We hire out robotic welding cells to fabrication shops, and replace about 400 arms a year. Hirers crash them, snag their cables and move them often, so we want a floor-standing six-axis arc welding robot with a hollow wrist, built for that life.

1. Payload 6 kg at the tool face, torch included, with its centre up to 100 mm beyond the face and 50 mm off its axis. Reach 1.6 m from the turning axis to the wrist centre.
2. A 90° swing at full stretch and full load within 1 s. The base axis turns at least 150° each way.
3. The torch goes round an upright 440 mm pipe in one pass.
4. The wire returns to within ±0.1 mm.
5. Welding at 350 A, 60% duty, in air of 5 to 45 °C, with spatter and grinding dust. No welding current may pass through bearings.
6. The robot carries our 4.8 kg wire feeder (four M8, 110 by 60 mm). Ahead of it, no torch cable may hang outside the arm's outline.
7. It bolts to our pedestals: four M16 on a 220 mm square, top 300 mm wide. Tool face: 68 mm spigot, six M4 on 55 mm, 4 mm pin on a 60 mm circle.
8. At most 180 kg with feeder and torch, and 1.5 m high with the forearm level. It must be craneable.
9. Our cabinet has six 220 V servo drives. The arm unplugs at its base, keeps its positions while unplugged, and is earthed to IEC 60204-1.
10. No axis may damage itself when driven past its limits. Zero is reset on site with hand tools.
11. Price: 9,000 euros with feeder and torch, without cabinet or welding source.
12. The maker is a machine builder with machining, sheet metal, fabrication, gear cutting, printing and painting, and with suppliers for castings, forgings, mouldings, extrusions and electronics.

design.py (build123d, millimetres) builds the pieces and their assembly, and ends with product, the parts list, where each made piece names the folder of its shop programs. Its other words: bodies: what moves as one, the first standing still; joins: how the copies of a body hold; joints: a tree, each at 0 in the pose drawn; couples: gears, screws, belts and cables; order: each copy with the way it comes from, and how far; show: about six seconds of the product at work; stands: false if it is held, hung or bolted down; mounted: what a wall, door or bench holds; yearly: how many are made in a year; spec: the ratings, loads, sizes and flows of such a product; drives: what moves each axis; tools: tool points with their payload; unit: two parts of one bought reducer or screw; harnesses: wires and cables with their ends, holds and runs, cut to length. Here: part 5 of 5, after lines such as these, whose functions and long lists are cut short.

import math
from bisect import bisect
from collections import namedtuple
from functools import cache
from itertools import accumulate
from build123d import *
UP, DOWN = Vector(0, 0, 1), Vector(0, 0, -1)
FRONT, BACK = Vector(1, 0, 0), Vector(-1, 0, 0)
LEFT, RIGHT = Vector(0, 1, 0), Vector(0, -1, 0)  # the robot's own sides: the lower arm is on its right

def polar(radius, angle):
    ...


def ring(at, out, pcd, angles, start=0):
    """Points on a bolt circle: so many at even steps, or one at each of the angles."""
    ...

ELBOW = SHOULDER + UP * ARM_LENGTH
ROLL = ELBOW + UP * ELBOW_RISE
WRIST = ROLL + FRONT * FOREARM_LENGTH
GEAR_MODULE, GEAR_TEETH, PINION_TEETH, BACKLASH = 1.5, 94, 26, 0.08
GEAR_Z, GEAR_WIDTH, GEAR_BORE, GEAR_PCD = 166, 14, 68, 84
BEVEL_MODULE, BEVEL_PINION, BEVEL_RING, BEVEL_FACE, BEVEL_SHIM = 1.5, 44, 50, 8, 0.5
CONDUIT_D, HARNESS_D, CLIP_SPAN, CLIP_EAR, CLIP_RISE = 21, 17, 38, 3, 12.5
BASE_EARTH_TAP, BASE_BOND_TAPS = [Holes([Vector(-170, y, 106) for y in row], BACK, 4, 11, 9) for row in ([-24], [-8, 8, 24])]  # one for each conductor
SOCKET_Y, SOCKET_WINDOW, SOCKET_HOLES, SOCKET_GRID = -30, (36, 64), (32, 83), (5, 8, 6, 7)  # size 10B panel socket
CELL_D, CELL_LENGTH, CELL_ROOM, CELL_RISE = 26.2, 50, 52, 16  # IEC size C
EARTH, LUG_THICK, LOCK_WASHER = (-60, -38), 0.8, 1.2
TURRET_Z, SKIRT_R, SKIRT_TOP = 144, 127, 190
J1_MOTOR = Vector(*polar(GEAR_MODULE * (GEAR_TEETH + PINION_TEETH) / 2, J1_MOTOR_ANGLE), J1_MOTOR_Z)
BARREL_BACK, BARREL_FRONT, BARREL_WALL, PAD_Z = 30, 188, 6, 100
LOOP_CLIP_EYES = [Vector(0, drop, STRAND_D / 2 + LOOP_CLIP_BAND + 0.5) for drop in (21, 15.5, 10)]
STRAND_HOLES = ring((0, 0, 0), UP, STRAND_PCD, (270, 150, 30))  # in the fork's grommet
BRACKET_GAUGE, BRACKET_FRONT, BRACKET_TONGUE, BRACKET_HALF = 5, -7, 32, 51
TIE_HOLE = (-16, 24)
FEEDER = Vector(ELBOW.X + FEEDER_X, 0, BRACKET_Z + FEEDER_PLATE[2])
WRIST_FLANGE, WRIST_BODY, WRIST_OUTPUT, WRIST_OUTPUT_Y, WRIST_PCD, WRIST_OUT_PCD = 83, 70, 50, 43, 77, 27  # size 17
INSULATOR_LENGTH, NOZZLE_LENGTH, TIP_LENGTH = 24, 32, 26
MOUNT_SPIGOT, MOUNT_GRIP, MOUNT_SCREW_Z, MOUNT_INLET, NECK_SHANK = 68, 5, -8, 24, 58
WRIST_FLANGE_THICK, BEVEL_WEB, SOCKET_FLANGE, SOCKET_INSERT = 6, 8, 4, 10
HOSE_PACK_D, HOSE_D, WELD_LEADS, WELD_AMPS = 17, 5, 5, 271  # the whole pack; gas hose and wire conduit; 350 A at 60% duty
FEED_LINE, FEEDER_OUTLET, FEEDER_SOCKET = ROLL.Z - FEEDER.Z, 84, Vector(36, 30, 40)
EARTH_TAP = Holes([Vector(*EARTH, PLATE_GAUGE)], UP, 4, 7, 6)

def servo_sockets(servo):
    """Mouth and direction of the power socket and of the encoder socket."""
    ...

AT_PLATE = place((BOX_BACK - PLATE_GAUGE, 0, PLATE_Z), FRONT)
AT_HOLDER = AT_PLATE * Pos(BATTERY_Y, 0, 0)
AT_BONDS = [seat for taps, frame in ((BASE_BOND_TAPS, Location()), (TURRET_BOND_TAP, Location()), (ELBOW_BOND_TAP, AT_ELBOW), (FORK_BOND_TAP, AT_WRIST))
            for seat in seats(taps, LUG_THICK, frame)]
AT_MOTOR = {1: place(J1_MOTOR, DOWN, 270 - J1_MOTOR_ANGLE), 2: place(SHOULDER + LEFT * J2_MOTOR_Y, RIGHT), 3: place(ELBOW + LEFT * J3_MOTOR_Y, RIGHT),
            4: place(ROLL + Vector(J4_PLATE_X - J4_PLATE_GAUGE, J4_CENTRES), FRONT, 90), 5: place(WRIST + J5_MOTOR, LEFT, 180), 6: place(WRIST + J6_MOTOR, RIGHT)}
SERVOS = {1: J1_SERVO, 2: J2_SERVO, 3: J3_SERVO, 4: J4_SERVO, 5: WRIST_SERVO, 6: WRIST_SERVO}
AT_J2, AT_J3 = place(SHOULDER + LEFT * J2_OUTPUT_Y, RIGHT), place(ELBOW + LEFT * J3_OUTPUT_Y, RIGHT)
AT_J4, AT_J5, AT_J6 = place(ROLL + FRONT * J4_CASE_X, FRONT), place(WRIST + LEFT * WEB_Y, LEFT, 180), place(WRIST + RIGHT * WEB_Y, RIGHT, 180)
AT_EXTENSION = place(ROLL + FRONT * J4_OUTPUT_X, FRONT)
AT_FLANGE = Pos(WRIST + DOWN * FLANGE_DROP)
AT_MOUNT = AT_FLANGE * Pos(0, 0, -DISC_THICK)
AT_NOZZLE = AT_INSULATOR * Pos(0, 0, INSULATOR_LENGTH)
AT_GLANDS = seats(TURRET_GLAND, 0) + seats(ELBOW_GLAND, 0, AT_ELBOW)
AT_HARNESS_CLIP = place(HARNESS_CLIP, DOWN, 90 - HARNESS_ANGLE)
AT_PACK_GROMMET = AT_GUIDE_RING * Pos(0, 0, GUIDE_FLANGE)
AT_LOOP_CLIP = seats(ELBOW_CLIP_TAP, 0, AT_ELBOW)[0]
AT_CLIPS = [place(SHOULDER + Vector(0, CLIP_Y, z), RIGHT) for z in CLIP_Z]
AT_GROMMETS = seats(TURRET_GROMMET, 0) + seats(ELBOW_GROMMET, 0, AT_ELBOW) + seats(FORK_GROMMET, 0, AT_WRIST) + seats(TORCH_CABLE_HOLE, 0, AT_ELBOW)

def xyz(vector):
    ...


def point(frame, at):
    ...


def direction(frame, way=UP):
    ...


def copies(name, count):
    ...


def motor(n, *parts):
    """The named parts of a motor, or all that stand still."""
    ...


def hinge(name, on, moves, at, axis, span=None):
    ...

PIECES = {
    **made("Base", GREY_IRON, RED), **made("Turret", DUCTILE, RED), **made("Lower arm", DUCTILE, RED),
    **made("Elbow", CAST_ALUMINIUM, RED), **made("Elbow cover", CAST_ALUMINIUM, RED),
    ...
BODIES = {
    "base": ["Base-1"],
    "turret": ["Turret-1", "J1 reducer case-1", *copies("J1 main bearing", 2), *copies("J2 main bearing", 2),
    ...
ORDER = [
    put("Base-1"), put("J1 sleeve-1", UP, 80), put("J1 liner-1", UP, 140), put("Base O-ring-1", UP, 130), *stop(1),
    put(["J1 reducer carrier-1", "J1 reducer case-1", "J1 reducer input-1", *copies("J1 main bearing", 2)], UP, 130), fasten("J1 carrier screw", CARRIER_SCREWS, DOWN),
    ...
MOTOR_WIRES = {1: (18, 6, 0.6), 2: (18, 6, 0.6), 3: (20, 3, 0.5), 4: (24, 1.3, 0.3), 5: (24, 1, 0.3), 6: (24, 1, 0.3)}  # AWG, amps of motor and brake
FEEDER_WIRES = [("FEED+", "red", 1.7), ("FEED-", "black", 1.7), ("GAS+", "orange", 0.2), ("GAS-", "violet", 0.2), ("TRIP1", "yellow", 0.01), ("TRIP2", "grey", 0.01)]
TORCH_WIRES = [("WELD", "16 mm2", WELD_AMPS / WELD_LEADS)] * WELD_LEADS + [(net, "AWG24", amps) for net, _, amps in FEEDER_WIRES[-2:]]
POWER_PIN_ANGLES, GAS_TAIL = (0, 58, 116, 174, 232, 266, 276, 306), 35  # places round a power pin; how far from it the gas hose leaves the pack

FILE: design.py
AT_FEEDER_PIN = Plane(FEEDER + Vector(FEEDER_OUTLET, 0, FEED_LINE), x_dir=LEFT, z_dir=FRONT).location
AT_TORCH_PIN = Plane(Vector(point(AT_MOUNT, DOWN * MOUNT_INLET)), x_dir=LEFT, z_dir=DOWN).location
ARM_AXES, WRIST_AXES, WRIST_BOND_PIN = (1, 2, 3, 4), (5, 6), 13


def encoder_nets(n):
    return ["+5V", "GND", f"SD{n}+", f"SD{n}-", "VBAT", "SCREEN"]


def motor_ends(n):
    """The power and the encoder plug of a motor: round and angled outside the castings, crimp housings inside."""
    outside, frame = SERVOS[n].side > 60, AT_MOTOR[n]
    leave = {1: DOWN, 2: DOWN, 3: UP, 4: RIGHT, 5: BACK, 6: FRONT}[n]
    rows = zip(("power", "encoder"), ("M17 7", "M12 8") if outside else ("Micro-Fit 2x3", "JST PH 6"), motor(n, "stator" if n < 5 else "encoder", "encoder"),
               servo_sockets(SERVOS[n]))
    return {f"{name}{n}": {"on": on, "by": plug, "at": point(frame, at), "out": direction(frame, out), "exit": xyz(leave),
                           "row": xyz(leave.cross(Vector(direction(frame, out)))),
                           "fitted_in_place": n in ARM_AXES, "keyed": "axis number on a sleeve, and the branch's length"} for name, plug, on, (at, out) in rows}


def wrist_plug(name, other, out, **words):
    """One side of a plug pair in the elbow, at which the wrist's harnesses part from the arm's."""
    plug, x = {"motors": ("Micro-Fit 2x7", 78), "encoders": ("Micro-Fit 2x6", 52)}[name]
    return {name: {"on": "Elbow-1", "by": plug, "mates": f"{other}.{name}", "at": xyz(ROLL + Vector(x, -60, 8)), "out": xyz(out), "row": xyz(FRONT), **words}}


def bond_end(n, out):
    return {f"bond{n}": {"on": f"Bond screw-{n}", "by": "ring M4", "at": point(AT_BONDS[n - 1], DOWN * LUG_THICK), "out": xyz(out), "row": direction(AT_BONDS[n - 1])}}


def power_pin(name, copy, frame, out):
    """An end of the torch cable: the welding leads, the switch pair and the gas hose's nipple stand round the wire conduit."""
    *spots, nipple = [point(frame, spot) for spot in ring((0, 0, 0), UP, HOSE_PACK_D - HOSE_D, POWER_PIN_ANGLES)]
    end = {"on": copy, "by": "fitting", "out": xyz(out)}
    return {name: {**end, "at": xyz(frame.position), "pins": {str(k): spot for k, spot in enumerate(spots, 1)}}, f"{name}_gas": {**end, "at": nipple}}


def motor_wires(n, start, end):
    """start and end: a plug, and how many of its pins come before this motor's."""
    gauge, amps, brake = MOTOR_WIRES[n]
    rows = [(f"U{n}", gauge, "red", amps), (f"V{n}", gauge, "white", amps), (f"W{n}", gauge, "black", amps), ("PE", gauge, "green-yellow", 0),
            (f"BRAKE{n}+", 24, "brown", brake), (f"BRAKE{n}-", 24, "blue", brake)]
    return [[net, *[f"{plug}.{before + pin}" for plug, before in (start, end)], f"AWG{size} PTFE flex 600 V {colour}", load]
            for pin, (net, size, colour, load) in enumerate(rows, 1)]


def encoder_cable(n, start, end):
    """Supply and data are twisted pairs; the grey core is the screen's drain wire."""
    cores = zip(encoder_nets(n), ("red", "black", "blue", "white", "orange", "grey"))
    return {"kind": "6x0.08 screened twisted-pair robot torsion cable", "d": 4.3, "from": start[0], "to": end[0],
            "cores": [[net, str(start[1] + pin), str(end[1] + pin), colour, 0.11 * (pin < 3)] for pin, (net, colour) in enumerate(cores, 1)]}


def parted(plug, n):
    return plug, 6 * WRIST_AXES.index(n)


def hold(copy, frame, at, along=UP):
    return {"by": copy, "at": point(frame, at), "along": direction(frame, along)}


def covered(cover, *via):
    return {"via": list(via), "cover": cover}


def service_loop(n):
    """A turn in an encoder's lead, which lets the connector plate stand a hand's width off the base."""
    row, y = (n - 1) % 3, (4, 20)[n > 3]
    return [[-165, y + 8, 62 + 6 * row], [-178, y - 14, 80 + 4 * row], [-194, y - 28, 58], [-175, y / 2 - 14, 30 + 3 * row]]


def j4_holds(k):
    return {f"loop{k}": hold("Loop clip-1", AT_LOOP_CLIP, LOOP_CLIP_EYES[k], FRONT), f"arch{k}": hold("Wrist grommet-1", AT_GROMMETS[2], STRAND_HOLES[k] + DOWN * 2)}


def j4_strand(k):
    """From the loop clip, between the guide tube and the J4 sleeve, to the fork's grommet."""
    y, length = ((0, 545), (-5, 550), (5, 556))[k]
    return [f"loop{k}", length, [217, 22 + y, 1280], [262, 10 + y, 1256], [295, y, 1248], [360, y, 1248], [600, y, 1256], [665, y / 2, 1261], f"arch{k}"]


def arch_branch(start, name, n):
    side = (-1, 1)[WRIST_AXES.index(n)]
    return [start, 142 - 2 * side, [735, side * 8, 1264], [766, side * 14, 1268], [772, side * 38, 1288], [771 - side * 14, side * 49, 1292], f"{name}{n}"]


J1_LOOP = [xyz((*polar(r, -120 + 45 * k), 20)) for k, r in enumerate((86, 86, 86, 84, 80, 75, 68, 60, 52, 45))]  # the turn under the base's deck
SOCKET_PINS = {str(k): point(AT_PLATE, spot.position + Vector(SOCKET_Y, 0, SOCKET_INSERT)) for k, spot in enumerate(GridLocations(*SOCKET_GRID), 1)}
# Runs: ends and holds in turn, with the free length between them and the points that the fitter leads them by.
# The arm's harness is crimped and tested on the bench; its contacts are clicked into their housings after threading.
# The torch cable is a hose pack without a jacket: five fine-stranded welding leads, gas hose, wire conduit and switch pair slide on each other as it bends.
# The fork's grommet grips the pack, so that it only twists behind it (J4) and only bends in front of it (J5); the mount's swivel spares it J6.
# With the wrist straight it is 10 longer than its way. The bow between the prongs takes up what J5 frees, and no pose pulls on it.
HARNESSES = [
    {"name": "Arm", "after": "J4 sleeve-1",
     "ends": {"socket": {"on": "Power socket-1", "by": "ferrule", "at": point(AT_PLATE, (SOCKET_Y, 0, SOCKET_INSERT)), "out": xyz(FRONT), "pins": SOCKET_PINS},
              **{f"board{n}": {"board": "Encoder board-1", "ref": f"J{n}", "fitted_in_place": True, "keyed": "axis number on a sleeve"} for n in SERVOS},
              **{name: end for n in ARM_AXES for name, end in motor_ends(n).items()}, **wrist_plug("motors", "Wrist", DOWN, fitted_in_place=True),
              **wrist_plug("encoders", "Wrist encoder", DOWN, fitted_in_place=True),
              **bond_end(1, DOWN), **bond_end(2, DOWN), **bond_end(3, DOWN), **bond_end(4, UP), **bond_end(5, UP),
              "feeder": {"on": "Wire feeder-1", "by": "M12 8", "at": xyz(FEEDER + FEEDER_SOCKET), "out": xyz(LEFT), "exit": xyz(DOWN), "fitted_in_place": True,
                         "keyed": "male insert",
                         "after": "Feeder screw-1"}},
     "holds": {"neck": {"at": [-132, 0, 34], "along": xyz(polar(1, -15))},
               "base": hold("Harness clip-1", AT_HARNESS_CLIP, UP * CLIP_RISE, LEFT),
               "crown": {"at": [0, 0, 192], "along": xyz(UP), "body": "turret"},
               "turret": hold("Turret grommet-1", AT_GROMMETS[0], DOWN * 3),
               "shoulder": {"at": [55, 112, 270], "along": xyz(UP)},
               "box": hold("Conduit gland-1", AT_GLANDS[0], UP * 3),
               "low": hold("Conduit clip-1", AT_CLIPS[0], UP * CLIP_RISE, LEFT),
               "high": hold("Conduit clip-2", AT_CLIPS[1], UP * CLIP_RISE, LEFT),
               "horn": hold("Conduit gland-2", AT_GLANDS[1], UP * 3),
               "barrel": hold("Grommet-1", AT_GROMMETS[1], DOWN * 2),
               "bracket": {"tie": "Feeder bracket-1", "at": xyz(ELBOW + Vector(TIE_HOLE[0], BRACKET_TONGUE + 4.2, PAD_Z + 2)), "along": xyz(BACK),
                           "after": "Feeder screw-1"}},
     "runs": [["socket", 170, [-180, -32, 92], [-150, -30, 80], [-170, -15, 45], "neck"],
              *[[f"board{n}", 215, *service_loop(n), "neck"] for n in SERVOS], covered("braid", "neck", 44, "base"),
              *[[f"bond{n}", 88, [-160, spot.Y / 2, 50], "neck"] for n, spot in enumerate(BASE_BOND_TAPS.spots, 1)],
              ["shoulder", 110, [80, 90, 295], "bond4"], ["bracket", 70, [125, 30, 1140], "bond5"],
              ["base", 800, *J1_LOOP, [19, -23, 34], [6, 0, 72], [0, 0, 120], "crown"], ["crown", 118, [10, -2, 222], [34, 4, 234], [53, 26, 240], "turret"],
              covered("sleeve", "turret", 67, "shoulder"),
              covered("sleeve", "shoulder", 140, "power1"), covered("sleeve", "shoulder", 140, "power2"), ["shoulder", 220, "encoder1"], ["shoulder", 145, "encoder2"],
              ["crown", 185, [-6, -18, 222], [-15, -45, 224], [-45, -78, 220], [-28, -105, 222], "box"],
              covered("conduit 15", "box", 500, [95, -128, 265], [143, -138, 325], [158, -148, 410], [160, -167, 524], "low", 175, "high",
                      385, [156, -164, 914], [170, -144, 1005], [188, -128, 1090], "horn"),
              ["horn", 185, [203, -20, 1212], "power4"], ["horn", 180, [197, -25, 1212], "encoder4"],
              covered("braid", "horn", 200, [215, -25, 1215], [240, 35, 1195], "barrel"),
              covered("braid", "barrel", 140, [215, 42, 1130], "bracket"), covered("sleeve", "bracket", 185, [122, 62, 1150], "power3"),
              ["bracket", 195, [122, 62, 1152], "encoder3"], covered("sleeve", "bracket", 85, "feeder"),
              ["horn", 95, [205, -64, 1210], "motors"], ["horn", 76, "encoders"]],
     "wires": [wire for n in SERVOS for wire in motor_wires(n, ("socket", 6 * n - 6), (f"power{n}", 0) if n in ARM_AXES else parted("motors", n))]
     + [[net, f"socket.{36 + pin}", f"feeder.{pin}", f"AWG24 PTFE flex {colour}", amps] for pin, (net, colour, amps) in enumerate(FEEDER_WIRES, 1)]
     + [["PE", f"bond{n}.1", end, f"{size} mm2 PTFE flex green-yellow"]
        for n, (end, size) in enumerate((("bond4.1", 1.5), ("bond5.1", 1.5), (f"motors.{WRIST_BOND_PIN}", 0.75)), 1)],
     "cables": [encoder_cable(n, (f"board{n}", 0), (f"encoder{n}", 0) if n in ARM_AXES else parted("encoders", n)) for n in SERVOS]},
    {"name": "Wrist", "after": "Bond screw-6",
     "ends": {**wrist_plug("motors", "Arm", UP, after="Loop clip screw-1"), **{f"power{n}": motor_ends(n)[f"power{n}"] for n in WRIST_AXES}, **bond_end(6, UP)},
     "holds": j4_holds(0),
     "runs": [["motors", 72, *j4_strand(0)], *[arch_branch("arch0", "power", n) for n in WRIST_AXES],
              ["arch0", 100, [714, 15, 1264], [720, 46, 1268], [724, 57, 1275], [719, 65, 1267], "bond6"]],
     "wires": [wire for n in WRIST_AXES for wire in motor_wires(n, parted("motors", n), (f"power{n}", 0))]
     + [["PE", f"motors.{WRIST_BOND_PIN}", "bond6.1", "0.75 mm2 PTFE flex green-yellow"]]},
    {"name": "Wrist encoder", "after": "Bond screw-6",
     "ends": {**wrist_plug("encoders", "Arm", UP, after="Loop clip screw-1"), **{f"encoder{n}": motor_ends(n)[f"encoder{n}"] for n in WRIST_AXES}},
     "holds": {**j4_holds(1), **j4_holds(2)},
     "runs": [run for k, n in enumerate(WRIST_AXES, 1) for run in (["encoders", 67 + k, *j4_strand(k)], arch_branch(f"arch{k}", "encoder", n))],
     "cables": [encoder_cable(n, parted("encoders", n), (f"encoder{n}", 0)) for n in WRIST_AXES]},
    {"name": "Earth", "after": "Earth screw-1",
     "ends": {"socket": {"on": "Power socket-1", "by": "ferrule", "at": point(AT_PLATE, (SOCKET_Y - 13, -29, SOCKET_INSERT)), "out": xyz(FRONT)},
              "stud": {"on": "Earth screw-1", "by": "ring M4", "at": point(AT_PLATE, EARTH_TAP.spots[0]), "out": xyz(UP), "row": xyz(FRONT)}},
     "runs": [["socket", 80, [-188, -50, 48], [-205, -60, 60], "stud"]], "wires": [["PE", "socket.1", "stud.1", "2.5 mm2 flex green-yellow"]]},
    {"name": "Base earth", "after": "Base earth screw-1",
     "ends": {"socket": {"on": "Power socket-1", "by": "ferrule", "at": point(AT_PLATE, (SOCKET_Y + 13, 29, SOCKET_INSERT)), "out": xyz(FRONT)},
              "stud": {"on": "Base earth screw-1", "by": "ring M4", "at": xyz(BASE_EARTH_TAP.spots[0]), "out": xyz((RIGHT + DOWN).normalized()), "row": xyz(BACK)}},
     "runs": [["socket", 150, [-190, -18, 84], [-165, -25, 55], [-158, -45, 62], [-168, -44, 85], "stud"]], "wires": [["PE", "socket.1", "stud.1", "2.5 mm2 flex green-yellow"]]},
    {"name": "Battery", "after": "Battery screw-1",
     "ends": {"pack": {"on": "Cell holder-1", "by": "lead", "at": point(AT_HOLDER, (9, 28, CELL_RISE - 2)), "out": xyz(UP), "row": xyz(LEFT)},
              "board": {"board": "Encoder board-1", "ref": "J8"}},
     "runs": [["pack", 200, [-195, -75, 108], [-180, -40, 75], [-165, 5, 80], "board"]],
     "wires": [["CELL", "pack.1", "board.1", "AWG26 red", 0.001], ["GND", "pack.2", "board.2", "AWG26 black", 0.001]]},
    {"name": "Torch cable", "after": "Mount body-1",
     "ends": {**power_pin("feeder", "Wire feeder-1", AT_FEEDER_PIN, FRONT), **power_pin("torch", "Mount swivel-1", AT_TORCH_PIN, UP)},
     "holds": {"fork": hold("Hose pack grommet-1", AT_PACK_GROMMET, DOWN * 2),
               "rear": {"at": point(AT_FEEDER_PIN, UP * GAS_TAIL), "along": xyz(FRONT)}, "front": {"at": point(AT_TORCH_PIN, DOWN * GAS_TAIL), "along": xyz(DOWN)}},
     "runs": [["feeder", GAS_TAIL, "rear", 518, "fork"],
              ["fork", 368, [776, 0, 1240], [825, 0, 1250], [876, 0, 1270], [920, 0, 1269], [948, 0, 1248], [961, 0, 1225], [968, 0, 1200], "front", GAS_TAIL, "torch"],
              ["feeder_gas", GAS_TAIL + 1, "rear"], ["front", GAS_TAIL + 1, "torch_gas"]],
     "wires": [[net, f"feeder.{pin}", f"torch.{pin}", f"{size} PTFE flex black", amps] for pin, (net, size, amps) in enumerate(TORCH_WIRES, 1)],
     "cables": [{"kind": "black wire conduit hose with a steel spiral liner", "d": HOSE_D, "from": "feeder", "to": "torch"},
                {"kind": "black silicone hose 5x3", "d": HOSE_D, "from": "feeder_gas", "to": "torch_gas"}]},
]

# Taught points, J1 to J6, of a fillet weld round an upright pipe 440 across: the torch leans 45 degrees into the corner all the way.
SEAM = [(0, -33, 59, 0, -47, -180), (-22, -12, 45, 25, -38, -98), (-22, 17, 14, 21, -22, -58), (-13, 40, -17, 11, -5, -30), (0, 51, -33, 0, 4, 0),
        (13, 40, -17, -11, -5, 30), (22, 17, 14, -21, -22, 58), (22, -12, 45, -25, -38, 98), (0, -33, 59, 0, -47, 185)]


def move(angles, seconds, **words):
    return {"move": {f"J{n}": angle for n, angle in enumerate(angles, 1)}, "seconds": seconds, **words}


product = {
    "name": "Six-axis arc welding robot, 6 kg, 1.6 m",
    "yearly": 400,
    "pieces": PIECES,
    "bodies": BODIES,
    "joins": [["J1 sleeve-1", "Base-1", "press"], ["J1 lip seal-1", "Turret-1", "press"], ["J6 lip seal-1", "Bearing cover-1", "press"],
              ["Sealing cap-1", "Head-1", "press"], ["J1 wiper-1", "Base-1", "press"], ["Tool dowel-1", "Insulating disc-1", "press"],
              *[[pin, seat, "press"] for pin, seat in zip(copies("Forearm dowel", 3), ("Forearm extension-1", "Forearm extension-1", "Forearm tube-1"))],
              ["J5 bearing outer ring-1", "Head-1", "press"], ["J6 bearing inner ring-1", "Tool flange-1", "press"],
              ["Pinion bearing inner ring-1", "J1 pinion-1", "press"], ["Pinion circlip-1", "J1 pinion-1", "snap"], ["J1 liner-1", "J1 sleeve-1", "press"],
              ["Guide ring-1", "Wrist fork-1", "press"], ["Guide tube-1", "Torch cable grommet-1", "press"], ["Hose pack grommet-1", "Guide ring-1", "snap"],
              ["Turret grommet-1", "Turret-1", "press"], ["Grommet-1", "Elbow-1", "press"], ["Wrist grommet-1", "Wrist fork-1", "snap"],
              ["Torch cable grommet-1", "Elbow cover-1", "snap"], ["Encoder socket-1", "Encoder board-1", "solder"],
              ["Cell-1", "Cell holder-1", "snap"], ["Cable bush-1", "Tool flange-1", "snap"], *[[f"Stop buffer-{n}", f"Stop screw-{n}", "press"] for n in (1, 2, 3)],
              *[[name, "Connector plate-1", "press"] for name in copies("Standoff", 4)]],
    # Ranges are the controller's limits, and the stop screws of J1 to J3 stand 2 degrees beyond them.
    # The controller narrows them where the torch would meet the turret or the floor
    "joints": [
        hinge("J1", "base", "turret", UP * TURRET_Z, UP, [-165, 165]),
        hinge("J2", "turret", "lower arm", AT_J2.position, LEFT, [-70, 95]),
        hinge("J3", "lower arm", "elbow", AT_J3.position, LEFT, [-80, 80]),
        hinge("J4", "elbow", "forearm", AT_EXTENSION.position, FRONT, [-155, 155]),
        hinge("J5", "forearm", "head", WRIST, LEFT, [-210, 40]),  # 120 up to 130 down from straight; it stands 90 down
        hinge("J6", "head", "tool", AT_FLANGE.position, UP, [-360, 360]),
        hinge("J1 input", "turret", "J1 input", UP * GEAR_Z, UP), hinge("J1 rotor", "turret", "J1 rotor", J1_MOTOR, UP),
        hinge("J2 rotor", "turret", "J2 rotor", AT_MOTOR[2].position, LEFT), hinge("J3 rotor", "elbow", "J3 rotor", AT_MOTOR[3].position, LEFT),
        hinge("J4 input", "elbow", "J4 input", AT_J4.position, FRONT), hinge("J4 rotor", "elbow", "J4 rotor", AT_MOTOR[4].position, FRONT),
        hinge("J5 input", "forearm", "J5 input", AT_J5.position, LEFT), hinge("J5 rotor", "forearm", "J5 rotor", AT_MOTOR[5].position, LEFT),
        hinge("J6 pinion", "head", "J6 pinion", WRIST + RIGHT * WRIST_OUTPUT_Y, LEFT),
        hinge("J6 input", "forearm", "J6 input", AT_J6.position, LEFT), hinge("J6 rotor", "forearm", "J6 rotor", AT_MOTOR[6].position, LEFT),
    ],
    "couples": [
        {"follows": "J1 input", "drive": "J1", "ratio": -32.54, "between": ["J1 reducer input-1", "J1 reducer carrier-1"], "unit": True},
        {"follows": "J1 rotor", "drive": "J1 input", "ratio": -GEAR_TEETH / PINION_TEETH, "between": ["J1 pinion-1", "Centre gear-1"]},
        {"follows": "J2 rotor", "drive": "J2", "ratio": 125, "between": ["J2 input gear-1", "J2 reducer carrier-1"], "unit": True},
        {"follows": "J3 rotor", "drive": "J3", "ratio": -108, "between": ["J3 input gear-1", "J3 reducer carrier-1"], "unit": True},
        {"follows": "J4 input", "drive": "J4", "ratio": -50, "between": ["J4 wave generator-1", "J4 reducer output-1"], "unit": True},
        {"follows": "J4 rotor", "drive": "J4 input", "between": ["J4 motor pulley-1", "J4 pulley-1"], "belt": "J4 belt-1"},
        {"follows": "J5 input", "drive": "J5", "ratio": -80, "between": ["J5 wave generator-1", "J5 reducer output-1"], "unit": True},
        {"follows": "J5 rotor", "drive": "J5 input", "between": ["Wrist pulley-1", "Wrist pulley-2"], "belt": "J5 belt-1"},
        {"follows": "J6 pinion", "drive": "J6", "ratio": -BEVEL_RING / BEVEL_PINION, "between": ["Bevel pinion-1", "Bevel ring-1"]},
        # The controller makes up for the wrist's coupling, and keeps J5 and J6 together under the J6 motor's 6000 rpm.
        {"follows": "J6 input", "drive": "J6 pinion", "ratio": -50, "between": ["J6 wave generator-1", "J6 reducer output-1"], "unit": True},
        {"follows": "J6 rotor", "drive": "J6 input", "between": ["Wrist pulley-3", "Wrist pulley-4"], "belt": "J6 belt-1"},
    ],
    # Rated torque: motor x ratio x 0.8 (cycloidal) or 0.7 (strain wave), or the reducer's rating if that is less. Peak: likewise, from three times the motor's torque.
    "drives": [{"joint": f"J{n}", "by": motor(n, "stator", "rotor"), "rated": rated, "peak": peak, "speed": speed, "brake": True, **({"with": "J5"} if n == 6 else {})}
               for n, rated, peak, speed in ((1, 450, 1225, 158), (2, 480, 1237, 143), (3, 205, 612, 228), (4, 33, 100, 342), (5, 18, 43, 300), (6, 12, 34, 504))],
    "tools": [{"on": "Tool flange-1", "at": xyz(AT_FLANGE.position), "payload_kg": 6}],
    "harnesses": HARNESSES,
    "order": ORDER,
    "show": [move(SEAM[0], 1), *[move(angles, 0.55, steady=True) for angles in SEAM[1:]], move([0] * 6, 1)],
    "stands": False,
    "mounted": ["Base-1"],
    "spec": {"grams": 163000,  # an estimate: 157 kg of robot, 6 of feeder and torch
             "volts": 220, "mates": [["Tool flange-1", "PCD 55"], ["Base-1", "holes 220"]],
             "flows": [{"of": "argon", "bar": 0.1, "in": point(AT_MOUNT, DOWN * (MOUNT_INLET + 2)), "out": point(AT_NOZZLE, UP * (NOZZLE_LENGTH + TIP_LENGTH - 0.5)),
                        "bore": 1}]},
}
